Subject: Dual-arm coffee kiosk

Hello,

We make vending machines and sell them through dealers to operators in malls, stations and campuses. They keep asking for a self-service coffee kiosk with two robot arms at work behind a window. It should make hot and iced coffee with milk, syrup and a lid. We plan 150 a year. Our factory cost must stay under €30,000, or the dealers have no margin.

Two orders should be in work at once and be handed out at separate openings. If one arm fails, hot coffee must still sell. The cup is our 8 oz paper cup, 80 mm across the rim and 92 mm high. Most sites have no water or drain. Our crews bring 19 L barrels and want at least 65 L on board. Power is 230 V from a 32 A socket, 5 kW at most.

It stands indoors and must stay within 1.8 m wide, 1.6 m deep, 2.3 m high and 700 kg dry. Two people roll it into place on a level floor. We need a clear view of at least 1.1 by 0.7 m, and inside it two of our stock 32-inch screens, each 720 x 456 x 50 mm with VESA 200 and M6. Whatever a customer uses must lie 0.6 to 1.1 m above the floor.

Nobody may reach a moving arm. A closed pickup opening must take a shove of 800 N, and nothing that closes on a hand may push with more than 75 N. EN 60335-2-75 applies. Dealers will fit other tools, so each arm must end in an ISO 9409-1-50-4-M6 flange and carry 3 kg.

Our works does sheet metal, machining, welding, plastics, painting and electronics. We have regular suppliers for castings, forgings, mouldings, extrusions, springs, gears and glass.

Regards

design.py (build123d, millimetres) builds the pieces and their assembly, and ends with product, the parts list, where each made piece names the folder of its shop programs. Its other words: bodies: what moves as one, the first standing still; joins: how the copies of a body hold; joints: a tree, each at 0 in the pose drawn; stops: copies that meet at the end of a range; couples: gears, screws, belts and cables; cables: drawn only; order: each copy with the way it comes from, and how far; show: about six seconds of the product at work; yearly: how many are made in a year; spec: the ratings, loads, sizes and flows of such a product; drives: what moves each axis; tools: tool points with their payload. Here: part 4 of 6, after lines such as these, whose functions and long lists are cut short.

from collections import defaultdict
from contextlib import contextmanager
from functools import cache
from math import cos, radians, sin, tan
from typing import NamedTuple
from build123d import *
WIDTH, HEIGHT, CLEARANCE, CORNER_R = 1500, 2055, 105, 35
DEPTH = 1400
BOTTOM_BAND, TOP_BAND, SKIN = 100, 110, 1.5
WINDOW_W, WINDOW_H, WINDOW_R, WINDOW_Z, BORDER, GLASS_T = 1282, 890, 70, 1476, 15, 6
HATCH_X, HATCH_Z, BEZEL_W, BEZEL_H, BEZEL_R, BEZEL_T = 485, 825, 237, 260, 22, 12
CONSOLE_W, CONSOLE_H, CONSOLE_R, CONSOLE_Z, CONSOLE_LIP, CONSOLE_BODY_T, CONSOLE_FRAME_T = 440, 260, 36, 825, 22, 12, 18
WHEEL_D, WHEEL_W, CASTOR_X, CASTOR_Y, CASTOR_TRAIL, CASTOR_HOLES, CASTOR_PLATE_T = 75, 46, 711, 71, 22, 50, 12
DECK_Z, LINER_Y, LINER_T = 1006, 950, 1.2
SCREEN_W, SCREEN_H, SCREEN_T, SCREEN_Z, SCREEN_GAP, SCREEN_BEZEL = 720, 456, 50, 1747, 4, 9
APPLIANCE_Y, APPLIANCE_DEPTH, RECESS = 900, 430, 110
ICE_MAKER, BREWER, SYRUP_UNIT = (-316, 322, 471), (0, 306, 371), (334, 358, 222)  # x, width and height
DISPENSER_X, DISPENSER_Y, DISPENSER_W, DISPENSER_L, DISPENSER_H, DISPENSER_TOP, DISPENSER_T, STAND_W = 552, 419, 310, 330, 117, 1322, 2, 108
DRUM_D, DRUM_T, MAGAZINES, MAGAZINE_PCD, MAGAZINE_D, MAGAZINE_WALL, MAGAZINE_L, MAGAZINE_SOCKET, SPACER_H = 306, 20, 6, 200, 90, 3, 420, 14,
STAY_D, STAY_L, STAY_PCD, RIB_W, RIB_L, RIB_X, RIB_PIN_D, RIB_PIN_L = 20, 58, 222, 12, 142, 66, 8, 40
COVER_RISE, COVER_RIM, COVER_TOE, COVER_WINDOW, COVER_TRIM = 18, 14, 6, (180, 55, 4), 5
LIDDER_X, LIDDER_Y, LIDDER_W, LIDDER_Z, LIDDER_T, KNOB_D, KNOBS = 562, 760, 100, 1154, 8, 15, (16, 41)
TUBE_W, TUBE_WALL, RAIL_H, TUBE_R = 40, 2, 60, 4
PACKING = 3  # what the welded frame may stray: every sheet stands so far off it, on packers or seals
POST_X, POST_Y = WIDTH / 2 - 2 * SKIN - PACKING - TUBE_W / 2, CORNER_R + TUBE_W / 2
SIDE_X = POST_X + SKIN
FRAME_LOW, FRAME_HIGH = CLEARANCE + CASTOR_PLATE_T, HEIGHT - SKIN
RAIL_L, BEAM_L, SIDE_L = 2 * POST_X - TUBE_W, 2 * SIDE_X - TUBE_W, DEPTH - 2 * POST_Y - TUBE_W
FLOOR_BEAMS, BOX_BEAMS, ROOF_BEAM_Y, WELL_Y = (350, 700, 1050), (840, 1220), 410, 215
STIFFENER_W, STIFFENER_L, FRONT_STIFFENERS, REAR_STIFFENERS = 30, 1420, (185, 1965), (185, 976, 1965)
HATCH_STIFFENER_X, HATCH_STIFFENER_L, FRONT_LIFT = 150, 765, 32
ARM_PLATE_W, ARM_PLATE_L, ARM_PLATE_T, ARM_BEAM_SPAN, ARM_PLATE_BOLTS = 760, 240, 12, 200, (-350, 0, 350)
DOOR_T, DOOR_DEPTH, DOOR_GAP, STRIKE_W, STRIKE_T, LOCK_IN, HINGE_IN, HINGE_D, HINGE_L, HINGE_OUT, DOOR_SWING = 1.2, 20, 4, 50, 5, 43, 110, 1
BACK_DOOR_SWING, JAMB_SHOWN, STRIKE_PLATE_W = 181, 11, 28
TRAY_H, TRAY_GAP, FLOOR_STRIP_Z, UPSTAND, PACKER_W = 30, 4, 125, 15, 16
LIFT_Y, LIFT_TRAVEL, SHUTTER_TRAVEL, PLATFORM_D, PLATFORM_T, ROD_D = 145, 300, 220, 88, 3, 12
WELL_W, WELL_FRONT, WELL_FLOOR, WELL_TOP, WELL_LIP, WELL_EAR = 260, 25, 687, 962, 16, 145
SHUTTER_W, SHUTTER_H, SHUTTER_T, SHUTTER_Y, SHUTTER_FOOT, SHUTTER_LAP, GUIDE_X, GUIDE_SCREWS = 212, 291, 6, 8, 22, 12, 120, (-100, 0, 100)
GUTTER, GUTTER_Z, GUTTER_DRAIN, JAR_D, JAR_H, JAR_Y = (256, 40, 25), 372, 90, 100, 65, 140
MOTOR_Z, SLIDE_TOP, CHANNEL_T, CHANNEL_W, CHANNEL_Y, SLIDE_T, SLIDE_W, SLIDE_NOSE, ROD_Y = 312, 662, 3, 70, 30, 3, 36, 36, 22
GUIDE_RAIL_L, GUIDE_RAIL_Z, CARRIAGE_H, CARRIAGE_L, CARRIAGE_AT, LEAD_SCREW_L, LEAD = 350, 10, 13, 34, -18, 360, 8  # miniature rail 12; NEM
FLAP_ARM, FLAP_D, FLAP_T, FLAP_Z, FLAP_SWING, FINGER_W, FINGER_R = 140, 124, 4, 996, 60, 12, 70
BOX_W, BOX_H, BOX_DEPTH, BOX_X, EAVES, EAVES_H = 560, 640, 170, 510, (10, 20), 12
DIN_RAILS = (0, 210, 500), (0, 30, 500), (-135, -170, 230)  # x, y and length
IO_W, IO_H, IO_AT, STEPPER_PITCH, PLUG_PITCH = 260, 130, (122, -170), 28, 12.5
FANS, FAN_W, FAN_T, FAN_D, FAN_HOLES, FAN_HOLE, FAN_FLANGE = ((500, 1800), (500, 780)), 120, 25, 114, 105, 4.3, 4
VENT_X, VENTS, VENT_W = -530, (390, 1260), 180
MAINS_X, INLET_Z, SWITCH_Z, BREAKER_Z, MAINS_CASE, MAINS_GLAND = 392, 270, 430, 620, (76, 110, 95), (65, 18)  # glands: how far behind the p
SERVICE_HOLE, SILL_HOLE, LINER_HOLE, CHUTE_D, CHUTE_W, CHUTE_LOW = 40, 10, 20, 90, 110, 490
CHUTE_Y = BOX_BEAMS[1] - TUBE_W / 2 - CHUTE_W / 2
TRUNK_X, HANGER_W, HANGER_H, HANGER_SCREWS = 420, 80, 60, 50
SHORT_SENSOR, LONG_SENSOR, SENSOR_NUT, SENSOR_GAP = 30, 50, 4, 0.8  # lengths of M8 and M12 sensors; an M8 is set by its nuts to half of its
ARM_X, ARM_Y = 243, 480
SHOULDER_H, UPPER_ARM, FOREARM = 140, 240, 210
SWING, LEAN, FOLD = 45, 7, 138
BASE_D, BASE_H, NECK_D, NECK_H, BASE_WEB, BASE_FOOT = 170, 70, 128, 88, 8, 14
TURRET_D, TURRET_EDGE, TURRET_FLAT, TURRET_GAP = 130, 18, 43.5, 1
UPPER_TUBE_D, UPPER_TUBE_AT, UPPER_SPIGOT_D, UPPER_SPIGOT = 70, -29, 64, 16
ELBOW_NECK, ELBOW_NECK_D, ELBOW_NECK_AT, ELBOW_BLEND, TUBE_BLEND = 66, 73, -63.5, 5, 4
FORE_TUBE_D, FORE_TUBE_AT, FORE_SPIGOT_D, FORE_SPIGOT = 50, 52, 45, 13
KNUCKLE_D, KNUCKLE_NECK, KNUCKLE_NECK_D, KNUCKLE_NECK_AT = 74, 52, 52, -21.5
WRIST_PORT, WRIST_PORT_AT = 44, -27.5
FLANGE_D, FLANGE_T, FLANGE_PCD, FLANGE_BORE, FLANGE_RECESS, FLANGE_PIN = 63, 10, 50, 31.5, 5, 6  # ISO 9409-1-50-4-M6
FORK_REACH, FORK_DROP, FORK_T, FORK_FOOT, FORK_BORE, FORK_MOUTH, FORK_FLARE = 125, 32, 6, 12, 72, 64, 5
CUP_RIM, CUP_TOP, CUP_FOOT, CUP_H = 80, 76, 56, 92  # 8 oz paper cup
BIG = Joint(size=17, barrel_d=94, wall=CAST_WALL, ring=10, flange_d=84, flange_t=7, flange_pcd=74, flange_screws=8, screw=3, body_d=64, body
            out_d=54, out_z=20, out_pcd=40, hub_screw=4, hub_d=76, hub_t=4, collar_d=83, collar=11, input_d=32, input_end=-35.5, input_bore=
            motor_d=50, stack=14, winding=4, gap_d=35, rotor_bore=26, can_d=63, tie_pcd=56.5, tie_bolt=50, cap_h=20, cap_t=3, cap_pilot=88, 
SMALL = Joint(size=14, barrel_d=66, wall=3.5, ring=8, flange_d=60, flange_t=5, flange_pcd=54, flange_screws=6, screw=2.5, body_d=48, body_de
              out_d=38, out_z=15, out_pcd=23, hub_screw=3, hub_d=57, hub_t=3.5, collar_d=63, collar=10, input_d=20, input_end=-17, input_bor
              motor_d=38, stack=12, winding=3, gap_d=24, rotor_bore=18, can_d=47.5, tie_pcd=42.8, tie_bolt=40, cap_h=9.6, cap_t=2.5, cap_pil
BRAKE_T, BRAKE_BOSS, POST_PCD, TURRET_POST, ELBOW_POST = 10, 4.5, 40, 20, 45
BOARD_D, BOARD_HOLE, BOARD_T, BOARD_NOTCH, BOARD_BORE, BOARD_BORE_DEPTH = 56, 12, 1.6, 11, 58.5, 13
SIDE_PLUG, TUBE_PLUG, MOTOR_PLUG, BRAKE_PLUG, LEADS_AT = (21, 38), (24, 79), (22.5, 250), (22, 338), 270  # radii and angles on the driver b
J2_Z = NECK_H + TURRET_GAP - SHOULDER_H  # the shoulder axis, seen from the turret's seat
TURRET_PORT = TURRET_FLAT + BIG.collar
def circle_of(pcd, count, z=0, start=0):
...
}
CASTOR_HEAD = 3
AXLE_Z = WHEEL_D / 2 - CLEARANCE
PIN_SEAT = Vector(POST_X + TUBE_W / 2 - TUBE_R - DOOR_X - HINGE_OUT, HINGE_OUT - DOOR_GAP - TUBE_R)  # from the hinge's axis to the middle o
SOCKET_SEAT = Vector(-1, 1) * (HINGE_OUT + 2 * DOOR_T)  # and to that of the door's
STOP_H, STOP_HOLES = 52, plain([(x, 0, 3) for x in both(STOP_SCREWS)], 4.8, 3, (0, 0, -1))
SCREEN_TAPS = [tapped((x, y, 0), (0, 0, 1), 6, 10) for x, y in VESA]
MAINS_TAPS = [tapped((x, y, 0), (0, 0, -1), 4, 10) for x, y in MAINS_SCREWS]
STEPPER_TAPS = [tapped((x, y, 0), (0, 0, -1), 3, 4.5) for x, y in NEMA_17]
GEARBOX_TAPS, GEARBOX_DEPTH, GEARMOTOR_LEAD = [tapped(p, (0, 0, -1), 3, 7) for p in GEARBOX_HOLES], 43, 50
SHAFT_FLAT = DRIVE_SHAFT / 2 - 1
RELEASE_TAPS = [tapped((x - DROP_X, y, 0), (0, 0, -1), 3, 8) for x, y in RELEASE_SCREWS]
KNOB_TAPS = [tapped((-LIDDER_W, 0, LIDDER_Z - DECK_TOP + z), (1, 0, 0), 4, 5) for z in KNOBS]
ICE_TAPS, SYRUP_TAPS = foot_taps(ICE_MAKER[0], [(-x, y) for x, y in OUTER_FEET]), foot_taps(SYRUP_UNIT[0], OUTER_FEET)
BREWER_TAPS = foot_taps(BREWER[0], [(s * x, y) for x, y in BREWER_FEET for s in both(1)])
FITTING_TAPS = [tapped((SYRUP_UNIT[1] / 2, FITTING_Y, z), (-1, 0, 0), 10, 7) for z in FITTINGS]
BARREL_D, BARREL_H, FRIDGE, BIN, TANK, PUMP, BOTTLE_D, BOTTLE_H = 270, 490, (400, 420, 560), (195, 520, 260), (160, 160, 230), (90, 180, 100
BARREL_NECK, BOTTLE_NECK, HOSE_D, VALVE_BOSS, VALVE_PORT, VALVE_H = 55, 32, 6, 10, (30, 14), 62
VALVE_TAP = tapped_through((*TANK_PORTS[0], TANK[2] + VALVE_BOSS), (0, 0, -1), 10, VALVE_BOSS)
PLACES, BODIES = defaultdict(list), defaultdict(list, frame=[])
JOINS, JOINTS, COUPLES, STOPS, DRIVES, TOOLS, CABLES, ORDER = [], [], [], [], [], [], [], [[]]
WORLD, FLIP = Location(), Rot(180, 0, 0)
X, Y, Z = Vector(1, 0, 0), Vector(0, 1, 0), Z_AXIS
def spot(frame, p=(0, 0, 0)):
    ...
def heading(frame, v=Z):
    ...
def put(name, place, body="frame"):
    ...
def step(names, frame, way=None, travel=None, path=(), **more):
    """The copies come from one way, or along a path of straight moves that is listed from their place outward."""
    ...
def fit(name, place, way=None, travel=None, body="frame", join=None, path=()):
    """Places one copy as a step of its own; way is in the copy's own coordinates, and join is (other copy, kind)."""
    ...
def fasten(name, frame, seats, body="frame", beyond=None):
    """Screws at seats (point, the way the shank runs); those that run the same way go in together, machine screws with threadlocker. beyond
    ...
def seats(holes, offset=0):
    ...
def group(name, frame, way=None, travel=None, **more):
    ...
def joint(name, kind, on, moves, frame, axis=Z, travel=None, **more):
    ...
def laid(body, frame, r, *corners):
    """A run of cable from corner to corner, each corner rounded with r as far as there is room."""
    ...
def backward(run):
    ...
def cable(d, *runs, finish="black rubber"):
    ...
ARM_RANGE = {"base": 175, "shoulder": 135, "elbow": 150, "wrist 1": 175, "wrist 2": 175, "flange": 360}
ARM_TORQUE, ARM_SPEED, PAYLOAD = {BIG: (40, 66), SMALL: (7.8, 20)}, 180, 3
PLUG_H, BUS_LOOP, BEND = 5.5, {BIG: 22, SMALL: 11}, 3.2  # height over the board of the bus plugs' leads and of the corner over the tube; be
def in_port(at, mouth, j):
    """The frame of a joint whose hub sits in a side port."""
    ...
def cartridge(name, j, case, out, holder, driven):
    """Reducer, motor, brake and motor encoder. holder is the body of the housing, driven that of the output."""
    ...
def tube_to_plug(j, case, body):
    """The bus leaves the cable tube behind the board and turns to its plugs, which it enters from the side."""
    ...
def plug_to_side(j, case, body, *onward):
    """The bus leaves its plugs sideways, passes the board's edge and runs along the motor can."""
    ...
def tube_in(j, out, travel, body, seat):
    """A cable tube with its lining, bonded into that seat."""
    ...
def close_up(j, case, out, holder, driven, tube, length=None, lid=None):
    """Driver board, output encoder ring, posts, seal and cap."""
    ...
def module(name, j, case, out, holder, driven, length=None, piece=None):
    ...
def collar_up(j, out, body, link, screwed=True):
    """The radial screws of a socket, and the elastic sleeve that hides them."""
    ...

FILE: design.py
def arm(side, s):
    base = Pos(s * ARM_X, ARM_Y, DECK_Z)
    seat = Pos(0, 0, NECK_H + TURRET_GAP) * FLIP
    out1, turret = base * seat, base * Rot(0, 0, 90 - s * SWING) * seat
    out2 = turret * in_port(J2_Z, TURRET_PORT, BIG)
    upper = out2 * Rot(0, 0, s * LEAN)
    elbow = upper * Pos(UPPER_ARM, 0, UPPER_TUBE_AT - ELBOW_NECK_AT) * Rot(0, 0, 180)
    fore = elbow * Rot(0, 0, 180 + s * FOLD)
    knuckle = fore * Pos(FOREARM, 0, FORE_TUBE_AT) * Rot(0, 180, 0) * Pos(0, 0, -KNUCKLE_NECK_AT)
    out4 = knuckle * Rot(0, 0, s * (LEAN + FOLD - 90))
    wrist1 = out4 * in_port(WRIST_PORT_AT, WRIST_PORT, SMALL).inverse()
    wrist2 = wrist1 * in_port(WRIST_PORT_AT, WRIST_PORT, SMALL).inverse()
    out6 = wrist2 * Rot(0, 0, s * 90)
    tool = out6 * Pos(0, 0, TOOL_Z)
    fork = tool * Pos(FORK_DROP + FORK_T, 0, 0) * Rot(0, -90, 0)
    j1, j2, j3, j4, j5, j6 = (f"{side} {axis}" for axis in ARM_RANGE)
    b0, (b1, b2, b3, b4, b5, b6) = "frame", (f"{side} {link}" for link in ("turret", "upper arm", "forearm", "first wrist", "second wrist", "hand"))
    for name, on, moves, frame, posed in ((j1, b0, b1, base, s * (SWING - 180)), (j2, b1, b2, upper, s * LEAN), (j3, b2, b3, elbow, s * FOLD),
                                          (j4, b3, b4, knuckle, s * (LEAN + FOLD - 90)), (j5, b4, b5, wrist1, 0), (j6, b5, b6, wrist2, s * 90)):
        limit = ARM_RANGE[name.partition(" ")[2]]
        joint(name, "hinge", on, moves, frame, Z, (-limit - posed, limit - posed))

    with group(f"{side} arm", WORLD, path=[Z * 20, -Y * (ARM_Y + 450)]):
        turret_copy = fit("Turret", turret, Z, 10, b1)
        cartridge(j1, BIG, turret, out1, b1, b0)
        with group(f"{side} upper arm", upper, -Z, 30):
            fit("Upper arm", upper, Z, 10, b2)
            module(j2, BIG, upper, out2, b2, b1)
        collar_up(BIG, out2, b1, turret_copy)
        base_copy = fit("Arm base", base, -Z, 30)
        fasten("Cap screw M4x16", base, [(Vector(h.at) - Z * BASE_WEB, Z) for h in BASE_SCREWS])
        tube = tube_in(BIG, out1, 170, b0, base_copy)
        close_up(BIG, turret, out1, b1, b0, tube, TURRET_POST, "Turret lid")
        with group(f"{side} elbow", elbow, -X, 25):
            fit("Elbow housing", elbow, Z, 10, b2)
            module(j3, BIG, elbow, fore, b2, b3, ELBOW_POST)
        fasten("Sunk screw M4x10", elbow, seats(ELBOW_SCREWS, 0.3), b2)
        collar_up(BIG, fore, b3, fit("Forearm", fore, Z, 20, b3))
        with group(f"{side} knuckle", knuckle, -X, 20):
            fit("Knuckle housing", knuckle, Z, 10, b3)
            module(j4, SMALL, knuckle, out4, b3, b4)
        fasten("Sunk screw M3x8", knuckle, seats(KNUCKLE_SCREWS, 0.3), b3)
        with group(f"{side} first wrist", out4, Z, 15):
            link = fit("Wrist housing", wrist1, Z, 10, b4)
            module(j5, SMALL, wrist1, wrist1, b4, b5)
        collar_up(SMALL, out4, b4, link)
        with group(f"{side} second wrist", wrist1, Z, 15):
            link = fit("Wrist housing", wrist2, Z, 10, b5)
            flange = module(j6, SMALL, wrist2, out6, b5, b6, piece="Tool flange")
        collar_up(SMALL, wrist1, b5, link)
        collar_up(SMALL, out6, b6, flange, screwed=False)
        with group(f"{side} fork foot", tool, Z, 10):  # the dowel leaves with the fork, so the flange is free for other tools
            foot = fit("Fork foot", tool, Z, 10, b6)
            fit("Dowel 6x12", tool * Pos(FLANGE_PCD / 2, 0, -6), -Z, 10, b6, (foot, "press"))
        fasten("Cap screw M6x20", tool, seats(FORK_FOOT_HOLES[:4]), b6)
        fork_copy = fit("Cup fork", fork, -Z, 10, b6)
        fasten("Sunk screw M4x12", fork, seats(FORK_HOLES, 0.1), b6)
    fasten("Cap screw M8x25", base, seats(BASE_BOLTS, -ARM_PLATE_T), beyond=-Z * 100)
    sealed("Base seal", base, base_copy, "Deck-1")
    cable(BIG.cable, plug_to_side(BIG, turret, b1, (TURRET_PORT + 10, 0, J2_Z)), tube_to_plug(BIG, upper, b2))
    cable(BIG.cable, plug_to_side(BIG, upper, b2, (UPPER_SHOULDER, 0, UPPER_TUBE_AT - 20)), laid(b2, elbow, BEND * BIG.cable, *(BIG.over_board(*at, PLUG_H) for at in ((45, 0), (30, 0), SIDE_PLUG))))
    cable(SMALL.cable, backward(tube_to_plug(BIG, elbow, b2)), laid(b3, fore, 20, (0, 0, BIG.out_z), (0, 0, FORE_TUBE_AT), (FORE_SHOULDER - 20, 0, FORE_TUBE_AT)),
          backward(plug_to_side(SMALL, knuckle, b3, (KNUCKLE_NECK, 0, KNUCKLE_NECK_AT - 8))))
    for inner, on, outer, moves in ((knuckle, b3, wrist1, b4), (wrist1, b4, wrist2, b5)):
        cable(SMALL.cable, backward(tube_to_plug(SMALL, inner, on)), backward(plug_to_side(SMALL, outer, moves, (WRIST_PORT + 10, 0, WRIST_PORT_AT))))
    cup_z = FORK_T - (FORK_BORE - CUP_FOOT) / (CUP_TOP - CUP_FOOT) * (CUP_H - 3)
    fit("Cup", fork * Pos(FORK_REACH, 0, cup_z), Z, 90, b6, (fork_copy, "rests"))
    TOOLS.append({"on": flange, "at": spot(tool), "payload_kg": PAYLOAD})
    return tube_to_plug(BIG, turret, b1)


# ---------------------------------------------------------------- the cabinet
TAPPING, SIDES, ENDS = "Tapping screw 4.2x13", {"left": -1, "right": 1}, {"front": 1, "rear": -1}
TURN = Pos(0, DEPTH, 0) * Rot(0, 0, 180)  # takes the front to the rear, and the left side to the right
FRONT = Plane((0, 2 * SKIN, 0), x_dir=X, z_dir=-Y).location
BOX = Plane((-BOX_X, BOX_Y, DECK_Z - TUBE_W - SKIN - BOX_H / 2), x_dir=-Y, z_dir=-X).location
CHUTE = Pos(0, CHUTE_Y + CHUTE_W / 2, CHUTE_LOW) * Rot(0, 0, 180)
DRAINS = CHUTE * Pos(CHUTE_W / 2, CHUTE_W / 2)
TRAY_Z = FRAME_LOW + TUBE_W + SKIN
BARRELS, BOTTLES, BINS = grid((-530, -255, 255, 530), [440]), grid((490, 600), (630, 735)), grid((-14, -214), [1055])
FRIDGE_AT, TANK_AT, PUMP_AT, PROBE_AT = (290, 1050), (-120, 680), (60, 680), (20, 420)
JARS, VALVE = grid(both(HATCH_X + GUTTER_DRAIN), [JAR_Y]), Pos(*TANK_AT, TRAY_Z) * Pos(VALVE_TAP.at)


class Doorway(NamedTuple):
    """The hinged edge of a door's face, the way out of the cabinet, and the way from the hinge to the lock."""

    edge: Vector
    out: Vector
    along: Vector

    def hinge(self, z, seat=X):
        """On the hinge's axis, with x toward the seat of a half's ridge."""
        return Plane(self.edge + (self.out - self.along) * HINGE_OUT + Z * z, x_dir=self.out * seat.X + self.along * seat.Y, z_dir=Z).location


DOORWAYS = {f"{side} {end}": Doorway(Vector(s * DOOR_X, DEPTH / 2 - e * (SIDE_L / 2 - DOOR_GAP)), X * s, Y * e) for (side, s), (end, e) in grid(SIDES.items(), ENDS.items())}
DOORWAYS["back"] = Doorway(Vector(DOOR_W / 2, BACK_DOOR_Y), Y, -X)
DOOR_LEVELS = {"Lower": LOWER_DOOR, "Upper": UPPER_DOOR}


def outward(s, x, y, z):
    """A frame on one side whose x points to that side's doors."""
    return Pos(s * x, y, z) * Rot(0, 0, 90 - 90 * s)


def across(y, z):
    return Plane((0, y, z), x_dir=Y, z_dir=X).location


def downward(points, z):
    return [((x, y, z), -Z) for x, y, *_ in points]


def welded(name, place, way, travel, *to, body="frame"):
    copy = fit(name, place, way, travel, body)
    JOINS.extend([copy, other, "weld"] for other in to)
    return copy


STUDS, SENSORS = {}, {}  # body and frame of each earth stud; the frame at which each sensor's lead leaves


def earth(what, place, to, body="frame"):
    STUDS[what] = body, place
    welded("Earth stud", place, Z, 10, to, body=body)


def end_sensor(what):
    """What tells that a guard is shut is a safety sensor."""
    return "Guard sensor" if what.endswith("shut") else "Home sensor"


def sensor_in_thread(what, face, t_from, t, away):
    """An M8 sensor in a tapped sheet that begins t_from behind its face, and its lock nut."""
    SENSORS[what] = face * Pos(0, 0, SHORT_SENSOR)
    fit(end_sensor(what), face, Z, away)
    fit("Sensor nut M8", face * Pos(0, 0, t_from + t), Z, away)


def sensor_in_hole(what, name, face, t_from, t, aside=None, d=12, length=LONG_SENSOR):
    """A sensor between two nuts. aside: a further move of the rear nut."""
    SENSORS[what] = face * Pos(0, 0, length)
    fit(name, face, -Z, length)
    fit(f"Sensor nut M{d}", face * Pos(0, 0, t_from - SENSOR_NUT), -Z, t_from + 2)
    fit(f"Sensor nut M{d}", face * Pos(0, 0, t_from + t), path=[Z * (length - t_from), *([aside] if aside else [])])


def sealed(name, place, *to):
    """A bead of sealant, laid between pieces that are in place."""
    bead = put(name, place)
    ORDER[-1].append({"put": [bead], "in_place": "poured"})
    JOINS.extend([bead, other, "glue"] for other in to)


def each(name):
    return [f"{name}-{k}" for k in range(1, len(PLACES[name]) + 1)]


def hinge_heights(low, high):
    return low + HINGE_IN, high - HINGE_IN


def door_post(where, level, upright, stud_at, stud_way):
    """A door's hinge pins, and the stud of its earth lead."""
    earth((level, where, "post"), Plane((*stud_at, sum(DOOR_LEVELS[level]) / 2), z_dir=stud_way).location, upright)
    for z in hinge_heights(*DOOR_LEVELS[level]):
        welded("Hinge pin half", DOORWAYS[where].hinge(z, PIN_SEAT), -X, 15, upright)


def strike_frames(s):
    return {"Lower strike bar": outward(s, STRIKE_X, DEPTH / 2, FRAME_LOW + RAIL_H + LOWER_STRIKE / 2), "Upper strike bar": outward(s, STRIKE_X, DEPTH / 2, DECK_Z + UPPER_STRIKE / 2)}


def frame_work():
    """The weldment, and the packers that are stuck on it once it is coated; gives the floor beams."""
    posts, rails = {}, {}
    for s, e in grid(both(1), both(1)):
        posts[s, e] = put("Post", outward(s, POST_X, DEPTH / 2 - e * (DEPTH / 2 - POST_Y), POST_Z))
    ORDER[-1].append({"put": list(posts.values())})
    levels = {"Base": FRAME_LOW + RAIL_H / 2, "Deck": DECK_Z - RAIL_H / 2, "Top": FRAME_HIGH - TUBE_W / 2}
    for s, turn in ((-1, WORLD), (1, TURN)):
        for level, z in levels.items():
            rails[level, s] = welded(f"{level} side rail", turn * Plane((-SIDE_X, DEPTH / 2, z), x_dir=-X, z_dir=Y).location, X, 50, posts[s, 1], posts[s, -1])
        for (name, place), ends in zip(strike_frames(s).items(), (("Base", "Deck"), ("Deck", "Top"))):
            bar = welded(name, place, X, 40, *(rails[level, s] for level in ends))
        welded("Lift stop", Plane((s * (STRIKE_X + STRIKE_T / 2), DEPTH / 2, UPPER_DOOR[1] + 13), x_dir=Y, z_dir=X * s).location, Z, 20, bar)
    for e, turn in ((1, WORLD), (-1, TURN)):
        for name, z in (("Base rail", levels["Base"]), ("Hatch rail" if e > 0 else "Cross rail", DECK_Z - TUBE_W / 2), ("Cross rail", levels["Top"])):
            welded(name, turn * across(POST_Y, z), -X, 50, posts[-1, e], posts[1, e])
        welded("Floor strip", turn * Pos(0, 0, FLOOR_STRIP_Z), -Y, 40, each("Base rail")[-1])
    beams = ([("Floor beam", y, FRAME_LOW + TUBE_W / 2, "Base") for y in FLOOR_BEAMS] + [("Arm beam", ARM_Y + y, LOW_BEAM_Z, "Deck") for y in both(ARM_BEAM_SPAN / 2)]
             + [("Well beam", WELL_Y + TUBE_W / 2, LOW_BEAM_Z, "Deck")] + [("Box beam", y, DECK_Z - TUBE_W / 2, "Deck") for y in BOX_BEAMS]
             + [("Lidder beam", LIDDER_Y, DECK_Z - TUBE_W / 2, "Deck"), ("Roof beam", ROOF_BEAM_Y, levels["Top"], "Top"), ("Liner beam", LINER_Y + LINER_T + TUBE_W / 2, levels["Top"], "Top")])
    beams = [welded(name, across(y, z), Y, 70, rails[level, -1], rails[level, 1]) for name, y, z, level in beams]
    for beam, v in zip(("Arm beam-1", "Arm beam-2"), both(ARM_BEAM_SPAN / 2)):
        for x in ARM_PLATE_BOLTS:
            welded("Crush sleeve", Pos(x, ARM_Y + v, LOW_BEAM_Z - TUBE_W / 2), Z, TUBE_W + 5, beam)
    for s, x in grid(both(1), LIDDER_SCREWS):
        welded("Lidder boss", Pos(s * (LIDDER_POST_X + x), LIDDER_Y, DECK_Z - TUBE_W), Z, TUBE_W + 5, "Lidder beam-1")
    for s, ((x, y), beam) in grid(both(1), list(zip(PAD_AT, 2 * ("Well beam-1", "Arm beam-2")))):
        welded("Stand pad", Pos(s * (DISPENSER_X + x), DISPENSER_Y + y, DECK_Z - ARM_PLATE_T), Z, 20, beam)
    for (side, s), (end, e) in grid(SIDES.items(), ENDS.items()):
        welded("Castor plate", Pos(s * CASTOR_X, DEPTH / 2 - e * (DEPTH / 2 - CASTOR_Y), CLEARANCE) * Rot(0, 0, 90 + 90 * e), -Z, 10, posts[s, e], rails["Base", s])
        for level in DOOR_LEVELS:
            door_post(f"{side} {end}", level, posts[s, e], (s * (POST_X - 10), DEPTH / 2 - e * SIDE_L / 2), Y * e)
    earth("frame", Plane((10 - POST_X, (DEPTH + SIDE_L) / 2, DECK_Z - 200), z_dir=-Y).location, posts[-1, -1])
    for copy, place in zip(posts.values(), PLACES["Post"]):
        fit("Post packer", place * Plane((TUBE_W / 2, 0, SKIN_Z - POST_Z), x_dir=Z, z_dir=X).location, Z, 20, join=(copy, "glue"))
    for level, s in grid(("Base", "Top"), both(1)):
        fit("Band packer", Plane((s * (SIDE_X + TUBE_W / 2), DEPTH / 2, levels[level]), x_dir=Y, z_dir=X * s).location, Z, 20, join=(rails[level, s], "glue"))
    return beams[:len(FLOOR_BEAMS)]


def castors():
    for k, top in enumerate(list(PLACES["Castor plate"]), 1):
        swivel, wheel, axle = f"castor {k} swivel", f"castor {k} wheel", top * Pos(0, CASTOR_TRAIL, AXLE_Z) * Rot(0, 90, 0)
        step([put("Castor top", top), put("Castor fork", top, swivel), put("Castor wheel", axle, wheel)], top, -Z, 10)
        for s in both(1):
            fasten("Button screw M8x12", top, seats([h for h in CASTOR_BOLTS if s * h.at[0] > 0], -CASTOR_HEAD), beyond=X * s * 60)
        joint(swivel, "hinge", "frame", swivel, top)
        joint(wheel, "hinge", swivel, wheel, axle)


DOOR_REACH = DOOR_DEPTH - DOOR_T - 2  # a door's sensor stands 2 mm off its steel, and switches at 4


def door_sensors(side, s):
    for (level, strike), (end, e) in grid(zip(DOOR_LEVELS, strike_frames(s).values()), ENDS.items()):
        y = -s * e * DOOR_SENSOR_Y
        face = strike * Plane((STRIKE_T / 2 + DOOR_REACH, y, DOOR_SENSOR_Z), x_dir=Z, z_dir=-X).location
        sensor_in_hole(f"{level} {side} {end}", "Door sensor", face, DOOR_REACH, STRIKE_T, Y * 4 * y)


def stop_button(s):
    rail = Plane((s * (SIDE_X + TUBE_W / 2), DEPTH / 2, DECK_Z - RAIL_H / 2), x_dir=Y * s, z_dir=X * s).location
    fit("Stop button", rail, Z, TUBE_W + 10)
    fasten(TAPPING, rail, seats(STOP_HOLES))


def hangers():
    for x, y in grid(both(TRUNK_X), both(ARM_BEAM_SPAN / 2)):
        under = Pos(x, ARM_Y + y, LOW_BEAM_Z - TUBE_W / 2)
        fit("Harness hanger", under, -Z, 10)
        fasten("Tapping screw 4.2x9.5", under, seats(HANGER_FIXINGS))


def stores(floor_beams):
    """Gives the leak tray, on which they stand."""
    tray = fit("Leak tray", Pos(0, DEPTH / 2, TRAY_Z - SKIN), path=[Z * 25, -Y * DEPTH])
    JOINS.extend([tray, beam, "rests"] for beam in floor_beams)
    earth("tray", Pos(-660, 130, TRAY_Z), tray)
    sealed("Tray seal", Pos(0, DEPTH / 2, TRAY_Z + 8), tray, *each("Base rail"), *each("Base side rail"))
    for name, places in (("Syrup bottle", BOTTLES), ("Buffer tank", [TANK_AT]), ("Water pump", [PUMP_AT]), ("Leak probe", [PROBE_AT]), ("Milk fridge", [FRIDGE_AT]), ("Water barrel", BARRELS), ("Drip jar", JARS)):
        for at in places:
            fit(name, Pos(*at, TRAY_Z), Z, 40, join=(tray, "rests"))
    for cap, name, h in (("Barrel cap", "Water barrel", BARREL_H), ("Bottle cap", "Syrup bottle", BOTTLE_H)):
        for copy, place in zip(each(name), PLACES[name]):
            fit(cap, place * Pos(0, 0, h), Z, 25, join=(copy, "press"))
    fit("Fill valve", VALVE, Z, 15)
    return tray


def waste_ways():
    with group("chute", CHUTE, path=[Y * 10, Z * (CHUTE_L + 20)]):
        welded("Drain bracket", DRAINS, X, 10, fit("Grounds chute", CHUTE, Z, 10))
        sensor_in_hole("bin", "Level sensor", DRAINS * Pos(*LEVEL_SENSOR_AT, -8), 8, DRAIN_BRACKET_T)
    fasten(TAPPING, CHUTE, seats(CHUTE_HOLES), beyond=Z * 40)


def waste_bins(tray):
    """One for the grounds and one for the water; each is lifted in over the back door's sill."""
    for at in BINS:
        fit("Waste bin", Pos(*at, TRAY_Z), path=[Z * 50, Y * 650], join=(tray, "rests"))


def electrical_box():
    """Gives the middle of each copy of the gear along its rail."""
    board, cover = BOX * Pos(*IO_AT, SKIN + SMALL.post), BOX * Pos(0, 0, BOX_DEPTH + 2 * SKIN) * FLIP
    with group("electrical box", BOX, path=[-Y * 25, Z * 290]):
        box = fit("Electrical box", BOX, Z, 10)
        for s, y in grid(both(1), both(TAB_Y)):
            welded("Cover tab", BOX * Pos(s * (BOX_W / 2 - SKIN), y, BOX_DEPTH + SKIN) * Rot(0, 0, 90 - 90 * s), Z, 30, box)
        welded("Drip roof", BOX * Plane((0, BOX_H / 2 + SKIN, BOX_DEPTH / 2), x_dir=X, z_dir=-Y).location, -Z, EAVES_H + 5, box)
        earth("box", BOX * Pos(-200, -270, SKIN), box)
        trims = [put(f"{length} edge trim", BOX * Pos(x, y)) for length, (x, y, *_) in zip(("Long", "Long", "Short"), BOX_PORTS)]
        ORDER[-1].append({"put": trims, "in_place": "opened"})
        fit("Inlet gland", BOX * Pos(*BOX_GLAND) * FLIP, Z, 15)
        fit("Gland nut", BOX * Pos(*BOX_GLAND, SKIN), Z, 15)
        step([put(f"Post M3x{SMALL.post}", BOX * Pos(*at, SKIN)) for at in BOX_POSTS], BOX, Z, 10)
        step([put("Nut M3", BOX * Pos(*at) * FLIP) for at in BOX_POSTS], BOX, -Z, 10)
    fasten(TAPPING, BOX, seats(BOX_TOP_HOLES), beyond=-Y * 40)
    rails = [fit(name, BOX * Pos(x, y, SKIN), Z, 250) for name, (x, y, _) in zip(("Top hat rail", "Top hat rail", "Short top hat rail"), DIN_RAILS)]
    fasten("Tapping screw 4.2x9.5", BOX, downward(DIN_SCREWS, SKIN + 1))
    taken = [sum(count * (w + GEAR_GAP) for on, count, w, *_ in GEAR.values() if on == row) - GEAR_GAP for row in range(len(DIN_RAILS))]
    free, middles = [x - width / 2 for (x, *_), width in zip(DIN_RAILS, taken)], {}
    for name, (row, count, w, *_) in GEAR.items():
        for _ in range(count):
            x = free[row] + w / 2
            middles[fit(name, BOX * Pos(x, DIN_RAILS[row][1], SKIN), Z, 250, join=(rails[row], "snap"))] = x
            free[row] += w + GEAR_GAP
    fit("Control board", board, Z, 250)
    fasten("Button screw M3x6", board, downward(IO_HOLES, BOARD_T))
    with group("box cover", cover, path=[-Z * 12, Y * 25, -Z * 95]):
        earth("cover", cover * Pos(-200, 200, SKIN), fit("Box cover", cover, Z, 10))
    fasten("Tapping screw 4.2x9.5", cover, seats(BOX_COVER_HOLES))
    return middles

def slide_kit(name, foot, shelf, travel, force, ends, **more):
    """A lead screw slide whose shelf stands at that height, screwed under its bar. ends names those of SLIDE_ENDS that it uses. Gives the shelf's frame."""
    table, spins = foot * Pos(0, 0, shelf - MOTOR_Z), f"{name} screw"
    with group(f"{name} slide", foot, -Z, 20):
        fit("Slide channel", foot, Z, 10)
        for what, z in ((f"{name} {end}", z) for end, z in zip(ends, END_SENSORS) if end):
            face = foot * Plane((FLAG_X, SLIDE_BACK + SENSOR_GAP, z), x_dir=Z, z_dir=Y).location
            sensor_in_hole(what, end_sensor(what), face, CARRIAGE_H - SENSOR_GAP, CHANNEL_T, d=8, length=SHORT_SENSOR)
        carriage = put("Carriage", table, name)
        step([put("Guide rail", foot), carriage], foot, -Y, 70)
        fasten("Cap screw M3x8", foot, seats(RAIL_SCREWS, -3.5))
        for end, hole, at in zip(ends, END_STOPS, reversed(travel)):
            if end:
                STOPS.append({"joint": name, "at": at, "between": [carriage, fit("Cap screw M5x6", foot * Plane(hole.at, z_dir=-Y).location, Z, 70)]})
        with group(f"{name} table", table, -Y, 70):
            fit("Slide", table, Z, 10, name)
            runner = fit("Lead nut", table, Z, 15, name)
            fasten("Button screw M3x8", table, seats(NUT_HOLES, -3.5), name)
        fasten("Button screw M3x6", table, seats(CARRIAGE_HOLES), name)
        unit = [put("Slide motor", foot), put("Lead screw", foot, spins)]
        step(unit, foot, -Z, LEAD_SCREW_L + 5)
        fasten("Button screw M3x6", foot, seats(STEPPER_TAPS, -CHANNEL_T))
    fasten("Button screw M5x8", foot, seats(HANGER_HOLES))
    joint(name, "slide", "frame", name, table, Z, travel, **more)
    joint(spins, "hinge", "frame", spins, foot)
    COUPLES.append({"follows": spins, "drive": name, "ratio": -360 / LEAD, "between": [unit[1], runner], "unit": True})
    DRIVES.append({"joint": name, "by": unit, "rated": force[0], "peak": force[1], "speed": 100, "brake": True})
    return table


LIFT_FORCE, SHUTTER_FORCE = (50, 110), (25, 47)  # the shutter's driver is set to 0.45 A, so that it can't hurt a hand


def gearmotor(name, face, t, hub):
    """A stepper with its worm gear under a sheet t thick, and the hub on its shaft."""
    unit = [put("Gearmotor", face), put("Gearmotor shaft", face, name)]
    step(unit, face, -Z, 25)
    fasten("Button screw M3x8", face, seats(GEARBOX_TAPS, -t))
    fit("Drive hub", hub, Z * heading(hub)[2], 20, name)
    fit("Set screw", hub * Plane((SHAFT_FLAT + 6, 0, SET_SCREW_Z), z_dir=X).location, Z, 10, name)
    DRIVES.append({"joint": name, "by": unit, "rated": 3, "peak": 5, "speed": 90})


def lane(side, s):
    """The well behind a hatch, with its lift, shutter and flap."""
    well, lift, shutter, flap = Pos(s * HATCH_X, 0, 0), f"{side} lift", f"{side} shutter", f"{side} flap"
    pivot = well * Pos(0, LIFT_Y + FLAP_ARM, FLAP_Z)
    ears = [well * outward(e, WELL_W / 2, POST_Y, DECK_Z - TUBE_W) for e in both(1)]
    with group(f"{side} well", well, path=[-Z * 30, -Y * 260]):
        walls = fit("Well", well, Z, 10)
        for ear in ears:
            welded("Well ear", ear, X, 10, walls)
        floor = welded("Well floor", well, -Z, 20, walls)
        for y in (LIFT_AXIS_Y, SHUTTER_AXIS_Y):
            welded("Slide bar", well * Pos(0, y + SLIDE_BAR_Y, WELL_FLOOR - SLIDE_BAR_T), -Z, 10, floor)
        collar_at = well * Pos(0, LIFT_Y, WELL_FLOOR + SKIN)
        collar = welded("Rod collar", collar_at, Z, 10, floor)
        welded("Drain nipple", well * Pos(*DRAIN_AT, WELL_FLOOR) * FLIP, Z, 10, floor)
        welded("Sensor bracket", well * Pos(SKIN - WELL_W / 2, TAG_BRACKET_Y, TAG_Z), X, 10, walls)
        fit("Rod bush", collar_at * Pos(0, 0, COLLAR_H - WIPER_H - ROD_BUSH_L), Z, 20, join=(collar, "press"))
        fit("Rod wiper", collar_at * Pos(0, 0, COLLAR_H - WIPER_H), Z, 10, join=(collar, "press"))
        sensor_in_hole(f"{side} cup", "Cup sensor", well * Plane((0, WELL_Y - 10, CUP_SENSOR_Z), z_dir=Y).location, 10 - SKIN, SKIN)
        sensor_in_hole(f"{side} hand", "Hand sensor", well * Plane((WELL_W / 2 - 10, *HAND_SENSOR_AT), x_dir=Z, z_dir=X).location, 10 - SKIN, SKIN)
        fit("Inner wiper", well, Z, 15, join=(floor, "glue"))
        face_y = SHUTTER_Y + SHUTTER_T + TAG_GAP
        sensor_in_hole(f"{side} pane", "Pane sensor", well * Plane((TAG_X, face_y, TAG_Z), z_dir=Y).location, TAG_BRACKET_Y - face_y, SKIN)
        fit(f"Grommet {SILL_HOLE}", well * Plane((-WELL_W / 2, TAG_LEAD_Y, TAG_Z), z_dir=X).location, Z, 8)
        table = slide_kit(lift, well * Pos(0, LIFT_AXIS_Y, MOTOR_Z), SLIDE_TOP - LIFT_TRAVEL, (0, LIFT_TRAVEL), LIFT_FORCE, ("up", None, "down"), after={flap: FLAP_SWING})
        rod = table * Pos(0, -ROD_Y, SLIDE_T - ROD_SEAT)
        fit("Lift rod", rod, Z, ROD_L + 10, lift)
        fasten("Button screw M5x10", rod, seats(ROD_HOLES[:1], ROD_SEAT - SLIDE_T), lift)
        STOPS.append({"joint": lift, "at": 0, "between": [fit("Lift platform", rod * Pos(0, 0, ROD_L), Z, 20, lift), collar]})
        fasten("Button screw M5x10", rod, seats(ROD_HOLES[1:], -PLATFORM_T), lift)
        table = slide_kit(shutter, well * Pos(0, SHUTTER_AXIS_Y, MOTOR_Z), SLIDE_TOP, (-SHUTTER_TRAVEL, 0), SHUTTER_FORCE, ("shut", "open"))
        pane = table * Plane((0, -SLIDE_NOSE - SHUTTER_T, SHUTTER_Z - SLIDE_TOP), x_dir=-X, z_dir=Y).location
        with group(f"{side} pane", pane, -Z, 10):
            pane_copy = fit("Shutter", pane, Z, 10, shutter)
            fit("Pane magnet", pane * Pos(-TAG_X, TAG_Z - SHUTTER_Z, SHUTTER_T - TAG_T), Z, 10, shutter, (pane_copy, "glue"))
        fasten("Button screw M4x10", pane, seats(SHUTTER_HOLES), shutter)
    fasten(TAPPING, well, seats(WELL_WALL_HOLES))
    for ear in ears:
        fasten(TAPPING, ear, seats(EAR_HOLES), beyond=-Z * 100)
    face = pivot * Pos(0, 0, FLAP_MOTOR_Z - FLAP_Z)
    with group(f"{flap} drive", face, Z, 110):
        fit("Flap bracket", face, Z, 10)
        gearmotor(flap, face, CHANNEL_T, pivot * FLIP)
    fasten(TAPPING, face, seats(BRACKET_HOLES), beyond=-Z * 110)
    proud = FLAP_Z - SENSOR_GAP - FLAP_MOTOR_Z - CHANNEL_T
    for end, hole in zip(("open", "shut"), FLAP_SENSOR_HOLES[::2 * s]):
        sensor_in_thread(f"{flap} {end}", face * Pos(hole.at) * Pos(0, 0, proud) * FLIP, proud, CHANNEL_T, 110)
    fit("Flap", pivot, Z, 15, flap)
    fasten("Button screw M4x10", pivot, downward([h.at for h in DRIVE_HUB_HOLES[:3]], FLAP_T), flap)
    joint(flap, "hinge", "frame", flap, pivot, Z * -s, (0, FLAP_SWING))


def deck():
    plate_at = Pos(0, ARM_Y, DECK_Z - ARM_PLATE_T)
    plate_copy = fit("Arm plate", plate_at, Z, 20)
    fasten("Sunk screw M8x65", plate_at, seats(ARM_PLATE_SCREWS, 0.1))
    step([put("Stop nut", plate_at * Pos(*h.at[:2], -TUBE_W) * FLIP) for h in ARM_PLATE_SCREWS], WORLD, -Z, 140)
    sheet = put("Deck", Pos(0, 0, DECK_Z))  # it passes between the posts on the slant
    step([sheet], WORLD, path=[X * 40 + Z * 20, -Y * DEPTH], turn={"at": [-DECK_X, 0, DECK_Z + UPSTAND], "axis": [0, -1, 0], "angle": 20})
    fasten(TAPPING, WORLD, downward(DECK_SCREWS, DECK_TOP))
    fit("Front deck seal", Pos(0, 0, DECK_Z), Z, 20, join=(sheet, "glue"))
    step([put(f"Grommet {SERVICE_HOLE}", Pos(*at, DECK_Z)) for at in DECK_WAYS], WORLD, Z, 8)
    fit(f"Grommet {SILL_HOLE}", Pos(-SILL_WAY[0], SILL_WAY[1], DECK_Z), Z, 8)
    for h in ARM_PLATE_PINS:
        fit("Dowel 6x20", plate_at * Pos(*h.at[:2], 2), Z, 15, join=(plate_copy, "press"))


def station(name, x, feet):
    """An appliance is slid in from behind and screwed to the deck from below."""
    place = Pos(x, APPLIANCE_Y, DECK_TOP)
    fit(name, place, Y, DEPTH - APPLIANCE_Y + 20)
    fasten("Button screw M6x10", place, seats(feet, -SKIN), beyond=-Z * 100)
    return place


def back_wall():
    """The outer appliances, liner and screens."""
    station("Ice maker", ICE_MAKER[0], ICE_TAPS)
    syrup = station("Syrup unit", SYRUP_UNIT[0], SYRUP_TAPS)
    wall = Pos(0, LINER_Y, DECK_TOP)
    fit("Liner", wall, path=[-Y * 35, Z * (LINER_H + 10)])
    fasten(TAPPING, wall, seats(LINER_TOP_HOLES + LINER_FOOT_HOLES))
    fit(f"Grommet {LINER_HOLE}", Plane((REAR_WAY[0], LINER_Y, LINER_WAY_Z), z_dir=Y).location, Z, 8)
    step([put("Hose fitting", syrup * Plane(h.at, z_dir=X).location) for h in FITTING_TAPS], WORLD, X, 10)
    for x in both(SCREEN_X):
        screen = Plane((x, LINER_Y, SCREEN_Z), x_dir=X, z_dir=-Y).location
        step([put("Screen case", screen), put("Screen panel", screen * Pos(0, 0, SCREEN_T - 4))], screen, Z, 60)
        fasten("Button screw M6x10", screen, seats(SCREEN_TAPS, -LINER_T))


def dispenser(side, s):
    top, turret, release = outward(s, DISPENSER_X, DISPENSER_Y, DISPENSER_TOP), f"{side} cup turret", f"{side} cup release"
    stand, face, hub = top * Pos(0, 0, DECK_TOP - DISPENSER_TOP), top * Pos(0, 0, -DISPENSER_T), top * Pos(0, 0, DRUM_HUB_Z)
    drum, drop, cover = hub * Pos(0, 0, DRIVE_HUB_FLANGE), face * Pos(DROP_X, 0), top * Plane((-DISPENSER_W / 2, 0, COVER_RISE - COVER_H / 2), x_dir=Y, z_dir=-X).location
    with group(f"{side} dispenser", top, path=[Z * (UPSTAND + 5), X * 380]):
        housing = fit("Dispenser housing", top * FLIP, Z, 10)
        upright = welded("Dispenser stand", stand, -Z, 120, housing)
        welded("Stand foot", stand, -Z, 10, upright)
        for end, e in ENDS.items():
            rib = top * Pos(RIB_X, e * ((DISPENSER_L - RIB_W) / 2 - 2 * DISPENSER_T), -DISPENSER_H - RIB_L)
            with group(f"{side} {end} rib", rib, -X, 40):
                rib_copy = welded("Stand rib", rib, Z, 10, upright)
                fit("Rib pin", rib * Pos(0, 0, RIB_PIN_IN - RIB_PIN_L), -Z, 15, join=(rib_copy, "press"))
        gearmotor(turret, face, DISPENSER_T, hub)
        proud = DRUM_GAP - 3.5 - SENSOR_GAP  # the index screw's head is 3.5 high
        sensor_in_thread(f"{side} index", top * Pos(INDEX_R, 0, proud) * FLIP, proud, DISPENSER_T, 120)
        for at in GLIDES:
            fit("Glide", top * Pos(at), Z, 10, join=(housing, "glue"))
        unit = [put("Release housing", drop), put("Release ring", drop, release)]
        step(unit, drop, -Z, 120)
        fasten("Button screw M3x8", drop, seats(RELEASE_TAPS, -DISPENSER_T))
        hood = fit("Dispenser cover", cover, Z, 10)
        fit("Cover trim", cover, Z, 10, join=(hood, "glue"))
        fasten("Tapping screw 4.2x9.5", cover, downward(COVER_FIXINGS, SKIN))
        with group(f"{side} drum", drum, Z, 20):
            drum_copy = fit("Drum", drum, Z, 10, turret)
            fasten(TAPPING, drum, seats([INDEX_PILOT]), turret)
        fasten("Cap screw M4x25", drum, seats(DRUM_HOLES), turret)
        for at in circle_of(STAY_PCD, MAGAZINES, DRUM_T, 180 / MAGAZINES):
            fit("Magazine stay", drum * Pos(at), Z, 20, turret, (drum_copy, "glue"))
        tubes = [fit("Magazine tube", drum * Pos(x, y, DRUM_T - MAGAZINE_SOCKET), Z, 20, turret, (drum_copy, "glue")) for x, y, _ in MAGAZINE_AT]
        spacer = fit("Magazine spacer", drum * Pos(0, 0, SPACER_H), Z, 60, turret)
        JOINS.extend([spacer, tube_copy, "glue"] for tube_copy in tubes)
    fasten("Button screw M6x16", stand, seats(FOOT_BOLTS))
    joint(turret, "hinge", "frame", turret, top)
    joint(release, "hinge", "frame", release, drop, Z, (0, 60))
    DRIVES.append({"joint": release, "by": unit, "rated": 0.5, "peak": 1, "speed": 60})


def lidder(side, s):
    foot = outward(s, LIDDER_POST_X, LIDDER_Y, DECK_TOP)
    with group(f"{side} lidder", WORLD, path=[Z * (UPSTAND + 5), Y * 30, X * s * 280]):
        fit("Lidder post", foot, Z, 10)
        fit("Lid dispenser", foot, -X, 10)
        fasten("Button screw M5x20", foot, seats(LIDDER_HOLES))
        step([put("Lidder knob", foot * Plane(h.at, z_dir=-X).location) for h in KNOB_TAPS], foot, -X, 10)
        fit("Lidder anvil", foot, -X, 10)
        fasten("Button screw M5x12", foot, seats(ANVIL_HOLES))
    fasten("Cap screw M8x25", foot, seats(LIDDER_BOLTS))


def skin_with_corners(name, turn, heights):
    """Gives the panel, its stiffeners, its corners by side and the places of these."""
    panel = fit(name, turn * FRONT, Z, 10)
    stiffeners = [welded("Stiffener", turn * across(2 * SKIN + STIFFENER_W / 2, z), X, 10, panel) for z in heights]
    earth(name, turn * FRONT * Pos(-670, 640) * FLIP, panel)
    places = [turn * Pos(s * SKIN_W / 2, CORNER_R, SKIN_Z) * Rot(0, 90 - 90 * s, 0) for s in both(1)]
    return panel, stiffeners, [welded("Corner", place, X, 10, panel) for place in places], places


def glazing_bars(window):
    """Their places round the gasket, with y toward the glass and z into the cabinet."""
    edges = [(angle, x, WINDOW_H) for angle, x in grid((0, 180), both(WINDOW_W / 4 - WINDOW_R / 2))] + [(angle, 0, WINDOW_W) for angle in both(90)]
    return [window * Rot(0, 0, angle) * Pos(x, PANE_INSET - GLASS_EDGE - (size + BAR_W) / 2) * Rot(0, 180, 0) for angle, x, size in edges]


def glazing(window):
    """The pane is larger than its opening; the strips press it, in its gasket, against the skin."""
    glass = fit("Glass", window * Pos(0, 0, GLASS_Z), -Z, 15)
    ORDER[-1].append({"put": [put("Window gasket", window)], "in_place": "opened"})
    for bar in glazing_bars(window):
        fit("Clamp strip", bar * Pos(0, 0, BAR_W), Z, 10)
        fasten("Button screw M4x10", bar, seats(BAR_HOLES, -STRIP_T))
    for name, z, way in (("Sill trim", GLASS_T, Z), ("Sill light", -SILL_LIGHT_T, -Z)):
        fit(name, window * Pos(0, BORDER - WINDOW_H / 2, GLASS_Z + z), way, 10, join=(glass, "glue"))


def console(middle):
    """Display, scanner and reader are screwed to a carrier behind the skin; the face bears none of them."""
    face, carrier = middle * Pos(0, 0, FACE_Z), middle * Pos(0, 0, -BAR_W - CARRIER_T)
    fit("Console body", FRONT * Pos(0, CONSOLE_Z, SKIN), Z, 10)
    rim = fit("Console frame", middle * Pos(0, 0, SKIN + CONSOLE_BODY_T), Z, 10)
    fasten("Tapping screw 3.5x25", middle, [((x, y, 0), Z) for x, y in CONSOLE_SCREWS])
    fit("Console face", face, Z, 10, join=(rim, "glue"))
    with group("console units", carrier, -Z, 60):
        fit("Console carrier", carrier, Z, 10)
        for name, window in CONSOLE_UNITS.items():
            fit(name, face, Z, 50)
            fasten("Button screw M4x10", face, seats(unit_taps(window), -CARRIER_T))
    fasten("Button screw M4x10", carrier, [((x, y, 0), Z) for x, y in CARRIER_SCREWS])


def hatch(side, s, skin):
    """Bezel, outer wiper and gutter; the gutter is bonded with sealant, so that nothing runs down behind it."""
    bezel, gutter = FRONT * Pos(s * HATCH_X, HATCH_Z, SKIN), outward(s, HATCH_X, 2 * SKIN + GUTTER[1] / 2, GUTTER_Z)
    with group(f"{side} bezel", bezel, Z, 10):
        rim = fit("Hatch bezel", bezel, Z, 10)
        for at in BEZEL_SCREWS:
            fit("Bezel insert", bezel * Pos(*at) * FLIP, Z, 10, join=(rim, "press"))
    fasten("Button screw M4x8", bezel, seats(BEZEL_HOLES, -SKIN))
    fit("Outer wiper", Pos(s * HATCH_X, 0, 0), Y, 10, join=(skin, "glue"))
    with group(f"{side} gutter", WORLD, Y, 50):
        trough = fit("Gutter", gutter, Z, 10, join=(skin, "glue"))
        welded("Drain nipple", gutter * Pos(GUTTER_DRAIN, 0) * FLIP, Z, 10, trough)


def front():
    """It is built up aside and hooked over the shutters."""
    window, middle = FRONT * Pos(0, WINDOW_Z), FRONT * Pos(0, CONSOLE_FRONT_Z)
    lowered = {copy: [0, 0, -SHUTTER_TRAVEL] for side in SIDES for copy in BODIES[f"{side} shutter"]}
    with group("front", WORLD, path=[Z * FRONT_LIFT, -Y * 80], aside=lowered):
        skin, stiffeners, corners, places = skin_with_corners("Front skin", WORLD, FRONT_STIFFENERS)
        for x, u in grid(both(HATCH_X), both(HATCH_STIFFENER_X)):
            welded("Hatch stiffener", Pos(x + u, 2 * SKIN + STIFFENER_W / 2, FRONT_STIFFENERS[0] + (STIFFENER_W + HATCH_STIFFENER_L) / 2), Y, 40, skin, stiffeners[0])
        for bar in (*glazing_bars(window), *(middle * Pos(0, y) * FLIP for y in both(CARRIER_BARS))):
            welded("Glazing bar", bar, Z, 10, skin)
        guides = [Pos(x + s * GUIDE_X, 2 * SKIN, HATCH_Z) * Rot(0, 90 - 90 * s, 0) for x, s in grid(both(HATCH_X), both(1))]
        for guide in guides:
            welded("Guide bar", guide * Plane((0, 0, 0), x_dir=Z, z_dir=Y).location, Z, 10, skin)
        glazing(window)
        console(middle)
        for side, s in SIDES.items():
            hatch(side, s, skin)
        for guide in guides:
            fit("Shutter guide", guide, Y, GUIDE_T)
            fasten("Button screw M5x16", guide, seats(GUIDE_HOLES))
    for place in places:
        fasten(TAPPING, place, seats(CORNER_HOLES))
    return dict(zip(("left front", "right front"), corners))


def back_doorways(panel, stiffeners):
    """Jambs between the stiffeners; the right ones take the hinges, the left ones the strike plates. Gives the frames of these."""
    x, y, strikes = DOOR_W / 2 + DOOR_GAP + STIFFENER_W / 2, DEPTH - 2 * SKIN - STIFFENER_W / 2, {}
    for k, (level, span) in enumerate(DOOR_LEVELS.items()):
        left, right = (welded(f"{level} jamb", Pos(u, y, sum(REAR_STIFFENERS[k:k + 2]) / 2), -Y, 40, panel, *stiffeners[k:k + 2]) for u in both(x))
        door_post("back", level, right, (x, y - STIFFENER_W / 2), -Y)
        strikes[level] = Plane(((STIFFENER_W + STRIKE_PLATE_W) / 2 - x, BACK_DOOR_Y - DOOR_DEPTH - STRIKE_T, sum(span) / 2), x_dir=-X, z_dir=Y).location
        welded("Strike plate", strikes[level], -X, 10, left)
    return strikes


def mains_inlet(wall):
    """The cord's gland, the main switch and the leakage breaker, one above the other; both are worked from outside."""
    inlet, switch, breaker = (wall * Pos(MAINS_X, z) for z in (INLET_Z, SWITCH_Z, BREAKER_Z))
    fit("Inlet gland", inlet * Pos(0, 0, SKIN), Z, 15)
    fit("Gland nut", inlet * FLIP, Z, 15)
    for name, place in (("Main switch", switch), ("Leakage breaker", breaker)):
        fit(name, place, -Z, 25)
        fasten("Button screw M4x10", place, seats(MAINS_TAPS, -SKIN))
    handle = fit("Main switch handle", switch, Z, 25, "main switch")
    joint("main switch", "hinge", "frame", "main switch", switch, Z, (0, 90), holds_by=[handle, "Main switch-1"])


def rear():
    wall = TURN * FRONT
    with group("rear", WORLD, Y, 80):
        panel, stiffeners, corners, places = skin_with_corners("Rear panel", TURN, REAR_STIFFENERS)
        for level, strike in back_doorways(panel, stiffeners).items():
            sensor_in_hole(f"{level} back", "Door sensor", strike * Pos(*STRIKE_PLATE_HOLE, STRIKE_T + DOOR_REACH) * FLIP, DOOR_REACH, STRIKE_T)
        for k, at in enumerate(FANS, 1):
            fan, name = wall * Pos(*at) * FLIP, f"fan {k}"
            unit = [put("Fan frame", fan), put("Fan rotor", fan, name)]
            step(unit, fan, Z, 10)
            fit("Fan guard", fan * Pos(0, 0, FAN_T), Z, 10)
            for flange in (fan, fan * Pos(0, 0, FAN_T) * FLIP):
                fasten("Button screw M4x10", flange, [((x, y, -SKIN), Z) for x, y in FAN_SCREWS])
                for x, y in FAN_SCREWS:
                    fit("Nut M4", flange * Pos(x, y, FAN_FLANGE), path=[Z * 6, Vector(x, y) / 3])
            joint(name, "hinge", "frame", name, fan)
            DRIVES.append({"joint": name, "by": unit, "rated": 0.008, "peak": 0.015, "speed": 12000})
        mains_inlet(wall)
        for z in VENTS:
            fit("Vent screen", wall * Pos(VENT_X, z) * FLIP, Z, 10, join=(panel, "glue"))
    for place in places:
        fasten(TAPPING, place, seats(CORNER_HOLES))
    return dict(zip(("right rear", "left rear"), corners))


def bands_and_roof():
    for turn in (WORLD, TURN):
        for name, z, screw_z in (("Bottom band", CLEARANCE, BOTTOM_SCREW_Z), ("Top band", HEIGHT - TOP_BAND, TOP_SCREW_Z)):
            fit(name, turn * Pos(0, 0, z), -Y, DEPTH / 2 + 10)
            fasten(TAPPING, turn * Pos(0, 0, z), seats(band_holes(screw_z)))
    top = Pos(0, DEPTH / 2, FRAME_HIGH)
    with group("roof", top, Z, 60):
        earth("roof", Pos(680, 130, FRAME_HIGH) * FLIP, fit("Roof", top, Z, 10))
        fit("Ceiling light", Pos(0, LIGHT_Y, FRAME_HIGH) * FLIP, Z, 10)
        for x in both(CAMERA_AT[0]):
            fit("Camera", Pos(x, CAMERA_AT[1], FRAME_HIGH) * FLIP, Z, 10)
        fasten("Button screw M4x10", top, downward(LIGHT_SCREWS + CAMERA_SCREWS, SKIN))
    fasten(TAPPING, top, downward(ROOF_FIXINGS, SKIN))
    sealed("Band seal", Pos(0, DEPTH / 2, HEIGHT - PACKING), "Roof-1", *each("Top band"))
    sealed("Band seal", Pos(0, DEPTH / 2, FLOOR_STRIP_Z), *each("Floor strip"), *each("Base side rail"), *each("Bottom band"))

def doors(where, swing, *cam_ways):
    """The lower and the upper door. Each is hung on its pins while it stands open; then its lock takes the cam, which comes through the cabinet. Gives joint, swing and leaf of each."""
    way, hung = DOORWAYS[where], []
    for (level, (low, high)), cam_way in zip(DOOR_LEVELS.items(), cam_ways):
        name, axis = f"{level.lower()} {where} door", way.along.cross(way.out)
        leaf = Plane(way.edge + way.along * DOOR_W / 2 + Z * (low + high) / 2, x_dir=way.along, z_dir=-way.out).location
        lock, cam = leaf * Pos(DOOR_W / 2 - LOCK_IN, 0), f"{name} lock"
        with group(name, WORLD, path=[Z * 25, way.out * 40], turn={"at": spot(way.hinge(low)), "axis": heading(WORLD, axis), "angle": 90}):
            door_copy = fit(f"{level} door", leaf, Z, 10, name)
            for z in hinge_heights(low, high):
                welded("Hinge socket half", way.hinge(z, SOCKET_SEAT), -X, 15, door_copy, body=name)
            earth((level, where, "door"), leaf * Pos(50 - DOOR_W / 2, 0, DOOR_T), door_copy, name)
            barrel_copy = fit("Lock barrel", lock, -Z, 30, name)
            fit("Lock nut", lock * Pos(0, 0, DOOR_T), Z, 28, name)
        cam_copy = put("Lock cam", lock, cam)
        step([cam_copy], WORLD, path=[way.out * -33, *cam_way])
        joint(cam, "hinge", name, cam, lock, Z, (0, 90), holds_by=[cam_copy, barrel_copy])
        joint(name, "hinge", "frame", name, way.hinge(low), axis, (0, swing), after={cam: 90}, holds_by="hand", lifts_off=True)
        hung.append((name, swing, door_copy))
    return hung


floor_beams = frame_work()
castors()
hangers()
leak_tray = stores(floor_beams)
waste_ways()
for side, s in SIDES.items():
    door_sensors(side, s)
    lane(side, s)
GEAR_AT = electrical_box()
deck()
back_wall()
ARM_INLETS = {s: arm(side, s) for side, s in SIDES.items()}
for side, s in SIDES.items():
    dispenser(side, s)
    lidder(side, s)
    stop_button(s)
corners = rear()
station("Brewer", BREWER[0], BREWER_TAPS)
fit("Rear deck seal", TURN * Pos(0, 0, DECK_Z), Z, 20, join=("Deck-1", "glue"))
waste_bins(leak_tray)
leaves = {"back": doors("back", BACK_DOOR_SWING, [-Y * 60, X * 1100], [Z * 100, -Y * 50, Z * 600])}
leaves |= {where: doors(where, DOOR_SWING, [-Y * 400, DOORWAYS[where].out * -5, -Y * 400], [Z * 800]) for where in DOORWAYS if where != "back"}
corners |= front() | {"back": corners["right rear"]}
bands_and_roof()
STOPS += [{"joint": name, "at": swing, "between": [leaf, corners[where]]} for where, hung in leaves.items() for name, swing, leaf in hung]


# ---------------------------------------------------------------- cables and hoses
TRUNK_Y, TRUNK_Z, LANE, LANES = 790, 944, 8, (8, 6)  # the harness lies in its hangers under the beams; the ties that bundle it and relieve each plug are left out
UNDER_DECK, HOSE, EARTH = DECK_Z - 30, "#e8e4d8 plastic", "#8fb020 plastic"
MAINS, FUSES, SAFETY, HOST = "Terminal row-1", "Fuse row-1", "Safety relay-1", "Host computer-1"
TAKEN = defaultdict(float)  # the width of the cables that already leave each copy of the gear


def out_of_box(source, d):
    """From a plug of the control board, or from the next free place along a copy of the gear, out through the slit beside it."""
    if source in IO_PLUGS:
        u, edge = IO_PLUGS[source]
        x, y, slit = IO_AT[0] + u, IO_AT[1] + edge * (IO_H / 2 - PLUG_IN), BOX_PORTS[1 if edge > 0 else 2][1]
        start = [(x, y, 25), (x, y, 42)]
    else:
        row, _, w, h, _ = GEAR[source.rpartition("-")[0]]
        x, slit = GEAR_AT[source] - w / 2 + 3 + TAKEN[source] + d / 2, BOX_PORTS[row // 2][1]
        start = [(x, DIN_RAILS[row][1] + h / 2 * (1 if row else -1), 42)]
        TAKEN[source] += d + 0.5
    return [spot(BOX, p) for p in (*start, (x, slit, 42), (x, slit, -20))]


def feed(d, source, s, *tail, then=(), finish="black rubber"):
    """A cable from the box along the harness to one side. The tail's x is measured toward that side; None stands for the x or z of the cable's lane in the harness."""
    start, aside, below = out_of_box(source, d), LANE * (len(CABLES) % LANES[0]), LANE * (len(CABLES) // LANES[0] % LANES[1])
    (_, y0, z0), (x1, y1, _) = start[-1], tail[0]
    x, y, z = TRUNK_X + LANE * (LANES[0] - 1) / 2 - aside, TRUNK_Y - aside, TRUNK_Z - below
    crossing = [(u, y1 if abs(y1 - y) < 10 * d else y, z) for u in both(x)] if s > 0 else []
    onward = [(s * (u or x), v, w or z) for u, v, w in ((None, y1, None), (x1, y1, None), *tail)]
    cable(d, laid("frame", WORLD, 4 * d, *start, (-x, y0, z0), (-x, y0, z), *crossing, *onward), then, finish=finish)


def onto(sensor, out=20):
    """The end of a tail that runs straight onto a sensor."""
    return [(abs(x), y, z) for x, y, z in (spot(SENSORS[sensor], (0, 0, v)) for v in (out, 0))]


def via(y, end):
    """A tail that leaves the harness at y, falls to the height of its end and runs level to it."""
    _, v, z = end[0]
    return [(None, y, z), (None, v, z), *end]


def up_through(way, dx, dy, z):
    x, y = way[0] + dx, way[1] + dy
    return [(None, y, UNDER_DECK), (x, y, UNDER_DECK), (x, y, z)]


def hose(*corners, d=HOSE_D):
    cable(d, laid("frame", WORLD, 4 * d, *corners), finish=HOSE)


def wire_lane(side, s, controller):
    for n, (axis, y, ends) in enumerate((("lift", LIFT_AXIS_Y, ("up", "down")), ("shutter", SHUTTER_AXIS_Y, ("shut", "open")))):
        drop = WELL_Y + 50 + 15 * n
        feed(5, f"{side} {axis}", s, *via(drop, [(HATCH_X - 21, y, MOTOR_Z - 35)]))
        for sensor in (f"{side} {axis} {end}" for end in ends):
            feed(3, sensor if sensor in IO_PLUGS else SAFETY, s, *via(drop + 6, onto(sensor, 14)))
    low, lead = FLAP_MOTOR_Z - 100, (HATCH_X, LIFT_Y + FLAP_ARM + GEARMOTOR_LEAD, FLAP_MOTOR_Z - GEARBOX_DEPTH)
    for d, source, end in ((4, f"{side} flap", lead), (3, controller, onto(f"{side} flap open")[1]), (3, SAFETY, onto(f"{side} flap shut")[1])):
        feed(d, source, s, (None, WELL_Y + 60, low), (*end[:2], low), end)
    feed(3, controller, s, *via(WELL_Y + 60, onto(f"{side} cup")))
    (x, _, z), _ = end = onto(f"{side} hand")
    feed(3, controller, s, (None, WELL_Y + 20, low), (x, WELL_Y + 20, low), (x, LIFT_Y, z), *end)
    beside, (x, y, z) = HATCH_X - s * (WELL_W / 2 + 25), onto(f"{side} pane")[1]
    feed(3, SAFETY, s, (None, WELL_Y + 35, low), (beside, WELL_Y + 35, low), (beside, LIFT_Y, z), (beside, TAG_LEAD_Y, z), (x, TAG_LEAD_Y, z), (x, y, z))
